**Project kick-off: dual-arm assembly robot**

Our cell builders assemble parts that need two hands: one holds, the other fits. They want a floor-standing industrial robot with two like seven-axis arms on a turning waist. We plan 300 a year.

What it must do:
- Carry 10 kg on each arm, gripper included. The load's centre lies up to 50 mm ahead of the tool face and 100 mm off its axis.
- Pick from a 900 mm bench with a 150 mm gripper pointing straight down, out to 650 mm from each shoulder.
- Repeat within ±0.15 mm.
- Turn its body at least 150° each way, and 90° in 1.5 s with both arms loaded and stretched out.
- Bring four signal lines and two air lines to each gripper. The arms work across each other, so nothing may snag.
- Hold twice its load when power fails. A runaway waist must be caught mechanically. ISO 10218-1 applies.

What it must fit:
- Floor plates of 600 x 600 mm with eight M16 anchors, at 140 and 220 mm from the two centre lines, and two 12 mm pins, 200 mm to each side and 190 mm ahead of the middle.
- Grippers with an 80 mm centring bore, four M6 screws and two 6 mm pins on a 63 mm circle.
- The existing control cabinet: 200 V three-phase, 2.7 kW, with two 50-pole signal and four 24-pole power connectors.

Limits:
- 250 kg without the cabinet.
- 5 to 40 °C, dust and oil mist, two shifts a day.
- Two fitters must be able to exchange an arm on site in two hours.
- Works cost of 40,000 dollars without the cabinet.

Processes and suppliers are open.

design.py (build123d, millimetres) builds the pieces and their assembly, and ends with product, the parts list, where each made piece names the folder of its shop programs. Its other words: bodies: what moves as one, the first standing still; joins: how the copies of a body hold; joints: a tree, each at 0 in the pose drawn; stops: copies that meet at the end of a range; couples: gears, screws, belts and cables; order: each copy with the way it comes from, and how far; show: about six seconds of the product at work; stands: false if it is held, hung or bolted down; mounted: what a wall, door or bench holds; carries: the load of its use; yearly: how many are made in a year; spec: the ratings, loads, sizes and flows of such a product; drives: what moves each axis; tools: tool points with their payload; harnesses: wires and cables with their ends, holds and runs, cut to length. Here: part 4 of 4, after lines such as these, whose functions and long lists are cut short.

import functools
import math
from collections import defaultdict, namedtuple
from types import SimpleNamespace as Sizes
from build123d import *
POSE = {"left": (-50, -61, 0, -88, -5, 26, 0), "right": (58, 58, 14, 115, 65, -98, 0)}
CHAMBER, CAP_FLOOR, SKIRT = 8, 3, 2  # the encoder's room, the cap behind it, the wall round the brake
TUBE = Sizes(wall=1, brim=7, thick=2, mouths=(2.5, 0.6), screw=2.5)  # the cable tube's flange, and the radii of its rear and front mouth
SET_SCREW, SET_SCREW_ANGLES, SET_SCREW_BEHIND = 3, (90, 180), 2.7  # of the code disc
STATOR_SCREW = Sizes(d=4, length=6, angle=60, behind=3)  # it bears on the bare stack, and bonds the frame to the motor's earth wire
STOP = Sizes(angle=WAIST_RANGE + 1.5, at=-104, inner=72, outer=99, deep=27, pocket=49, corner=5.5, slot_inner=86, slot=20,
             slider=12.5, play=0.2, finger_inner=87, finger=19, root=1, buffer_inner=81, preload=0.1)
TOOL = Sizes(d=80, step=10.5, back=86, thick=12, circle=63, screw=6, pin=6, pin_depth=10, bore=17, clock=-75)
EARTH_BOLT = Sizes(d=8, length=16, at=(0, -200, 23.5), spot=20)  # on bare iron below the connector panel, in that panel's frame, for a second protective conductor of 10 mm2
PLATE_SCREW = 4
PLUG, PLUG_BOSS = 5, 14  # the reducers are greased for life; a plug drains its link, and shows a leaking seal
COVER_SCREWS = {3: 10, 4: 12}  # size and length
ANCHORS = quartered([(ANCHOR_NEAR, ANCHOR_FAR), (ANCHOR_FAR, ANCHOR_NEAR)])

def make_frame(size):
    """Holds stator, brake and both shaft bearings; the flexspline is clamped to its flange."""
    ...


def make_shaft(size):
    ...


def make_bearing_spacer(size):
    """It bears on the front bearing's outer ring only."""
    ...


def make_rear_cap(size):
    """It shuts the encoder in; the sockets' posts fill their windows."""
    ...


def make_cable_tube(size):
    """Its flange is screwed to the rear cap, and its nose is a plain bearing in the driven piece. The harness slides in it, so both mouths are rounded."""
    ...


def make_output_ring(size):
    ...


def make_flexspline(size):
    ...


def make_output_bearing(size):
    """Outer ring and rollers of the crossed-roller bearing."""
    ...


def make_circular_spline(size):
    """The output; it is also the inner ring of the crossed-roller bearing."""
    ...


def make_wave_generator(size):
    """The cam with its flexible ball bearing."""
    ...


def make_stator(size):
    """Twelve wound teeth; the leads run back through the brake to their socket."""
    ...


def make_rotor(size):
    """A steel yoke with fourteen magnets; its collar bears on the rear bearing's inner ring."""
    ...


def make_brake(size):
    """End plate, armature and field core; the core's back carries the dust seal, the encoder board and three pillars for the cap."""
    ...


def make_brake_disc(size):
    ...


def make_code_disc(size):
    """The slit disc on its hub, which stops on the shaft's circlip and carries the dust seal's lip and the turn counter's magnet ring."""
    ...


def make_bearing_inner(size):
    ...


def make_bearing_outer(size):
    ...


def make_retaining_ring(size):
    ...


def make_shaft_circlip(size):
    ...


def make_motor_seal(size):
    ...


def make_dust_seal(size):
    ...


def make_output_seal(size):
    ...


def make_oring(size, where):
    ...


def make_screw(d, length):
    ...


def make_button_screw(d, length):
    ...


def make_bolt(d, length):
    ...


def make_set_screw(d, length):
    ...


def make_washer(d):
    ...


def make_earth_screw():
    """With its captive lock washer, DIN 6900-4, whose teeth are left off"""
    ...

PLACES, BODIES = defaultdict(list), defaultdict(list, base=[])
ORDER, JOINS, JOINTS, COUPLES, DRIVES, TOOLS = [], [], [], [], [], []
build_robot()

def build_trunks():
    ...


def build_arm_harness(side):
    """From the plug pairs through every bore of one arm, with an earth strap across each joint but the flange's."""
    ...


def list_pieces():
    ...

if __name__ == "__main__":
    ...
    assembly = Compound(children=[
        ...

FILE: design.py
        *[place * make_rear_cap("Elbow") for place in PLACES["Elbow rear cap"]],  # Elbow rear cap
        *[place * make_retaining_ring("Elbow") for place in PLACES["Elbow retaining ring"]],  # Elbow retaining ring
        *[place * make_rotor("Elbow") for place in PLACES["Elbow rotor"]],  # Elbow rotor
        *[place * make_shaft("Elbow") for place in PLACES["Elbow shaft"]],  # Elbow shaft
        *[place * make_shaft_circlip("Elbow") for place in PLACES["Elbow shaft circlip"]],  # Elbow shaft circlip
        *[place * make_stator("Elbow") for place in PLACES["Elbow stator"]],  # Elbow stator
        *[place * make_wave_generator("Elbow") for place in PLACES["Elbow wave generator"]],  # Elbow wave generator
        *[place * make_cable_tube("Flange") for place in PLACES["Flange cable tube"]],  # Flange cable tube
        *[place * make_circular_spline("Flange") for place in PLACES["Flange circular spline"]],  # Flange circular spline
        *[place * make_output_bearing("Flange") for place in PLACES["Flange crossed roller bearing"]],  # Flange crossed roller bearing
        *[place * make_flexspline("Flange") for place in PLACES["Flange flexspline"]],  # Flange flexspline
        *[place * make_shaft("Flange") for place in PLACES["Flange shaft"]],  # Flange shaft
        *[place * make_wave_generator("Flange") for place in PLACES["Flange wave generator"]],  # Flange wave generator
        *[place * make_bearing_inner("Shoulder") for place in PLACES["Shoulder bearing inner ring"]],  # Shoulder bearing inner ring
        *[place * make_bearing_outer("Shoulder") for place in PLACES["Shoulder bearing outer ring"]],  # Shoulder bearing outer ring
        *[place * make_bearing_spacer("Shoulder") for place in PLACES["Shoulder bearing spacer"]],  # Shoulder bearing spacer
        *[place * make_brake("Shoulder") for place in PLACES["Shoulder brake"]],  # Shoulder brake
        *[place * make_brake_disc("Shoulder") for place in PLACES["Shoulder brake disc"]],  # Shoulder brake disc
        *[place * make_cable_tube("Shoulder") for place in PLACES["Shoulder cable tube"]],  # Shoulder cable tube
        *[place * make_circular_spline("Shoulder") for place in PLACES["Shoulder circular spline"]],  # Shoulder circular spline
        *[place * make_code_disc("Shoulder") for place in PLACES["Shoulder code disc"]],  # Shoulder code disc
        *[place * make_output_bearing("Shoulder") for place in PLACES["Shoulder crossed roller bearing"]],  # Shoulder crossed roller bearing
        *[place * make_dust_seal("Shoulder") for place in PLACES["Shoulder dust seal"]],  # Shoulder dust seal
        *[place * make_flexspline("Shoulder") for place in PLACES["Shoulder flexspline"]],  # Shoulder flexspline
        *[place * make_frame("Shoulder") for place in PLACES["Shoulder frame"]],  # Shoulder frame
        *[place * make_oring("Shoulder", "frame") for place in PLACES["Shoulder frame O ring"]],  # Shoulder frame O ring
        *[place * make_motor_seal("Shoulder") for place in PLACES["Shoulder motor seal"]],  # Shoulder motor seal
        *[place * make_oring("Shoulder", "output") for place in PLACES["Shoulder output O ring"]],  # Shoulder output O ring
        *[place * make_output_ring("Shoulder") for place in PLACES["Shoulder output ring"]],  # Shoulder output ring
        *[place * make_output_seal("Shoulder") for place in PLACES["Shoulder output seal"]],  # Shoulder output seal
        *[place * make_rear_cap("Shoulder") for place in PLACES["Shoulder rear cap"]],  # Shoulder rear cap
        *[place * make_retaining_ring("Shoulder") for place in PLACES["Shoulder retaining ring"]],  # Shoulder retaining ring
        *[place * make_rotor("Shoulder") for place in PLACES["Shoulder rotor"]],  # Shoulder rotor
        *[place * make_shaft("Shoulder") for place in PLACES["Shoulder shaft"]],  # Shoulder shaft
        *[place * make_shaft_circlip("Shoulder") for place in PLACES["Shoulder shaft circlip"]],  # Shoulder shaft circlip
        *[place * make_stator("Shoulder") for place in PLACES["Shoulder stator"]],  # Shoulder stator
        *[place * make_wave_generator("Shoulder") for place in PLACES["Shoulder wave generator"]],  # Shoulder wave generator
        *[place * make_bearing_inner("Waist") for place in PLACES["Waist bearing inner ring"]],  # Waist bearing inner ring
        *[place * make_bearing_outer("Waist") for place in PLACES["Waist bearing outer ring"]],  # Waist bearing outer ring
        *[place * make_bearing_spacer("Waist") for place in PLACES["Waist bearing spacer"]],  # Waist bearing spacer
        *[place * make_brake("Waist") for place in PLACES["Waist brake"]],  # Waist brake
        *[place * make_brake_disc("Waist") for place in PLACES["Waist brake disc"]],  # Waist brake disc
        *[place * make_cable_tube("Waist") for place in PLACES["Waist cable tube"]],  # Waist cable tube
        *[place * make_circular_spline("Waist") for place in PLACES["Waist circular spline"]],  # Waist circular spline
        *[place * make_code_disc("Waist") for place in PLACES["Waist code disc"]],  # Waist code disc
        *[place * make_output_bearing("Waist") for place in PLACES["Waist crossed roller bearing"]],  # Waist crossed roller bearing
        *[place * make_dust_seal("Waist") for place in PLACES["Waist dust seal"]],  # Waist dust seal
        *[place * make_flexspline("Waist") for place in PLACES["Waist flexspline"]],  # Waist flexspline
        *[place * make_frame("Waist") for place in PLACES["Waist frame"]],  # Waist frame
        *[place * make_oring("Waist", "frame") for place in PLACES["Waist frame O ring"]],  # Waist frame O ring
        *[place * make_motor_seal("Waist") for place in PLACES["Waist motor seal"]],  # Waist motor seal
        *[place * make_oring("Waist", "output") for place in PLACES["Waist output O ring"]],  # Waist output O ring
        *[place * make_output_ring("Waist") for place in PLACES["Waist output ring"]],  # Waist output ring
        *[place * make_output_seal("Waist") for place in PLACES["Waist output seal"]],  # Waist output seal
        *[place * make_rear_cap("Waist") for place in PLACES["Waist rear cap"]],  # Waist rear cap
        *[place * make_retaining_ring("Waist") for place in PLACES["Waist retaining ring"]],  # Waist retaining ring
        *[place * make_rotor("Waist") for place in PLACES["Waist rotor"]],  # Waist rotor
        *[place * make_shaft("Waist") for place in PLACES["Waist shaft"]],  # Waist shaft
        *[place * make_shaft_circlip("Waist") for place in PLACES["Waist shaft circlip"]],  # Waist shaft circlip
        *[place * make_stator("Waist") for place in PLACES["Waist stator"]],  # Waist stator
        *[place * make_wave_generator("Waist") for place in PLACES["Waist wave generator"]],  # Waist wave generator
        *[place * make_bearing_inner("Wrist") for place in PLACES["Wrist bearing inner ring"]],  # Wrist bearing inner ring
        *[place * make_bearing_outer("Wrist") for place in PLACES["Wrist bearing outer ring"]],  # Wrist bearing outer ring
        *[place * make_bearing_spacer("Wrist") for place in PLACES["Wrist bearing spacer"]],  # Wrist bearing spacer
        *[place * make_brake("Wrist") for place in PLACES["Wrist brake"]],  # Wrist brake
        *[place * make_brake_disc("Wrist") for place in PLACES["Wrist brake disc"]],  # Wrist brake disc
        *[place * make_cable_tube("Wrist") for place in PLACES["Wrist cable tube"]],  # Wrist cable tube
        *[place * make_circular_spline("Wrist") for place in PLACES["Wrist circular spline"]],  # Wrist circular spline
        *[place * make_code_disc("Wrist") for place in PLACES["Wrist code disc"]],  # Wrist code disc
        *[place * make_output_bearing("Wrist") for place in PLACES["Wrist crossed roller bearing"]],  # Wrist crossed roller bearing
        *[place * make_dust_seal("Wrist") for place in PLACES["Wrist dust seal"]],  # Wrist dust seal
        *[place * make_flexspline("Wrist") for place in PLACES["Wrist flexspline"]],  # Wrist flexspline
        *[place * make_frame("Wrist") for place in PLACES["Wrist frame"]],  # Wrist frame
        *[place * make_oring("Wrist", "frame") for place in PLACES["Wrist frame O ring"]],  # Wrist frame O ring
        *[place * make_motor_seal("Wrist") for place in PLACES["Wrist motor seal"]],  # Wrist motor seal
        *[place * make_oring("Wrist", "output") for place in PLACES["Wrist output O ring"]],  # Wrist output O ring
        *[place * make_output_ring("Wrist") for place in PLACES["Wrist output ring"]],  # Wrist output ring
        *[place * make_output_seal("Wrist") for place in PLACES["Wrist output seal"]],  # Wrist output seal
        *[place * make_rear_cap("Wrist") for place in PLACES["Wrist rear cap"]],  # Wrist rear cap
        *[place * make_retaining_ring("Wrist") for place in PLACES["Wrist retaining ring"]],  # Wrist retaining ring
        *[place * make_rotor("Wrist") for place in PLACES["Wrist rotor"]],  # Wrist rotor
        *[place * make_shaft("Wrist") for place in PLACES["Wrist shaft"]],  # Wrist shaft
        *[place * make_shaft_circlip("Wrist") for place in PLACES["Wrist shaft circlip"]],  # Wrist shaft circlip
        *[place * make_stator("Wrist") for place in PLACES["Wrist stator"]],  # Wrist stator
        *[place * make_wave_generator("Wrist") for place in PLACES["Wrist wave generator"]],  # Wrist wave generator
        *[place * make_screw(3, COVER_SCREWS[3]) for place in PLACES["Cover screw M3"]],  # Cover screw M3
        *[place * make_screw(4, COVER_SCREWS[4]) for place in PLACES["Cover screw M4"]],  # Cover screw M4
        *[place * make_earth_screw() for place in PLACES["Earth screw"]],  # Earth screw
        *[place * make_button_screw(PLATE_SCREW, 10) for place in PLACES["Plate screw"]],  # Plate screw
        *[place * make_set_screw(SET_SCREW, SET_SCREW) for place in PLACES["Set screw"]],  # Set screw
        *[place * make_set_screw(STATOR_SCREW.d, STATOR_SCREW.length) for place in PLACES["Stator screw"]],  # Stator screw
        *[place * make_set_screw(PLUG, PLUG) for place in PLACES["Flush plug"]],  # Flush plug
        *[place * make_bolt(EARTH_BOLT.d, EARTH_BOLT.length) for place in PLACES["Earth bolt"]],  # Earth bolt
        *[place * make_washer(EARTH_BOLT.d) for place in PLACES["Earth washer"]],  # Earth washer
        *[place * make_button_screw(TUBE.screw, TUBE.thick + CAP_FLOOR) for place in PLACES["Tube screw"]],  # Tube screw
        *[place * make_screw(2, 5) for place in PLACES["Screw M2x5"]],  # Screw M2x5
        *[place * make_screw(2.5, 6) for place in PLACES["Screw M2.5x6"]],  # Screw M2.5x6
        *[place * make_screw(2.5, 8) for place in PLACES["Screw M2.5x8"]],  # Screw M2.5x8
        *[place * make_screw(2.5, 18) for place in PLACES["Screw M2.5x18"]],  # Screw M2.5x18
        *[place * make_screw(3, 6) for place in PLACES["Screw M3x6"]],  # Screw M3x6
        *[place * make_screw(3, 8) for place in PLACES["Screw M3x8"]],  # Screw M3x8
        *[place * make_screw(3, 10) for place in PLACES["Screw M3x10"]],  # Screw M3x10
        *[place * make_screw(3, 12) for place in PLACES["Screw M3x12"]],  # Screw M3x12
        *[place * make_screw(3, 14) for place in PLACES["Screw M3x14"]],  # Screw M3x14
        *[place * make_screw(3, 20) for place in PLACES["Screw M3x20"]],  # Screw M3x20
        *[place * make_screw(3, 25) for place in PLACES["Screw M3x25"]],  # Screw M3x25
        *[place * make_screw(3, 30) for place in PLACES["Screw M3x30"]],  # Screw M3x30
        *[place * make_screw(3, 35) for place in PLACES["Screw M3x35"]],  # Screw M3x35
        *[place * make_screw(4, 10) for place in PLACES["Screw M4x10"]],  # Screw M4x10
        *[place * make_screw(4, 14) for place in PLACES["Screw M4x14"]],  # Screw M4x14
        *[place * make_screw(4, 20) for place in PLACES["Screw M4x20"]],  # Screw M4x20
        *[place * make_screw(4, 30) for place in PLACES["Screw M4x30"]],  # Screw M4x30
        *[place * make_screw(5, 12) for place in PLACES["Screw M5x12"]],  # Screw M5x12
        *[place * make_screw(5, 16) for place in PLACES["Screw M5x16"]],  # Screw M5x16
        *[place * make_screw(5, 25) for place in PLACES["Screw M5x25"]],  # Screw M5x25
        *[place * make_screw(5, 35) for place in PLACES["Screw M5x35"]],  # Screw M5x35
        *[place * make_screw(6, 20) for place in PLACES["Screw M6x20"]],  # Screw M6x20
        *[place * make_screw(6, 45) for place in PLACES["Screw M6x45"]],  # Screw M6x45
        *[place * make_screw(8, 25) for place in PLACES["Screw M8x25"]],  # Screw M8x25
        *[place * make_screw(8, 30) for place in PLACES["Screw M8x30"]],  # Screw M8x30
        *[place * make_bolt(5, 25) for place in PLACES["Bolt M5x25"]],  # Bolt M5x25
    ])

product = {
    "name": "Dual-arm pedestal robot, 10 kg an arm",
    "yearly": 300,
    "pieces": list_pieces(),
    "bodies": dict(BODIES),
    "joins": JOINS,
    "joints": JOINTS,  # the controller keeps the ranges, and keeps the arms off each other and the column; the waist also has its stop
    "stops": [{"joint": "waist", "at": way * STOP.angle, "between": ["Waist stop-1", "Stop post-1"]} for way in (-1, 1)],
    "couples": COUPLES,
    "drives": DRIVES,
    "tools": TOOLS,
    # Rails, all from the controller cabinet through the connector panel:
    #   200 V three-phase from one servo amplifier for each motor, with earth: power sockets 1 to 4. Waist, shoulder, elbow and wrist motors take 5.8, 4.8, 2.9 and 1.8 A,
    #     and 10.8, 10.3, 5.7 and 3.3 A at peak torque, where the amplifiers limit them. Their wires bear 11.7, 11.7, 6.6 and 5 A;
    #     the Mini-Fit and Micro-Fit plugs have high-current contacts of 13 and 8.5 A, and all are rated 600 V;
    #   24 V, 0.33 A for each brake, from its own relay output: the same sockets;
    #   5 V, 0.1 A for each encoder board, beside its RS-485 pair, whose screen is earthed in the cabinet and on the board: encoder sockets 1 and 2;
    #   user lines (24 V, 1 A) and air to both tool sockets and to the back panel: user sockets 1 to 3 and six air ports.
    # The encoders' 3.6 V backup comes from the robot's own pack, which is changed with the cabinet on. Fifteen boards of 10 uA take its 10 Ah in seven years.
    # The stop buttons are on the cabinet and the pendant; they open two contactors and the brake supply, so that every brake closes.
    # Breaker, fuses and each motor's overload trip are in the cabinet too. The pedestal is earthed twice: by 10 mm2 on its earth bolt, and through power socket 4.
    # Straps earth casting after casting, with 0.05 ohm to the hand; beside them each motor's own earth wire reaches its link through the stator screw and the frame.
    "harnesses": [*build_trunks(), *map(build_arm_harness, POSE)],
    "order": ORDER,  # the earth screws stand before the harness; the fitter takes each out again to put its lug under it
    "stands": False,  # it is bolted to the floor, and works behind a guard
    "mounted": [*(f"Anchor bolt-{i + 1}" for i in range(len(ANCHORS))), "Pedestal-1"],
    "carries": [{"on": [tool["on"]], "newtons": 98} for tool in TOOLS],
    "spec": {"grams": 220000, "volts": 200, "watts": 2700, "mates": [[tool["on"], f"PCD {TOOL.circle}"] for tool in TOOLS]},
    "show": [
        {"move": {"waist": 40, "left lift": -25, "left shoulder": 15, "left arm roll": 20, "left elbow": 50, "left forearm roll": -70, "left wrist": 40,
                  "right lift": 15, "right shoulder": -10, "right arm roll": -25, "right elbow": -70, "right forearm roll": 20, "right wrist": 30}, "seconds": 1.5},
        {"move": {"waist": 0, "left lift": -10, "left shoulder": 11, "left arm roll": 0, "left elbow": 8, "left forearm roll": 5, "left wrist": -76,
                  "right lift": 2, "right shoulder": -8, "right arm roll": -14, "right elbow": -35, "right forearm roll": -65, "right wrist": 148,
                  "left flange": -90, "right flange": -90}, "seconds": 1.5},
        {"move": {"left flange": 110, "right flange": 110}, "seconds": 1},
        {"move": {"waist": -50, "left lift": 15, "right lift": -23}, "seconds": 1.2},
        {"move": {joint["joint"]: 0 for joint in DRIVES}, "seconds": 1.5},
    ],
}
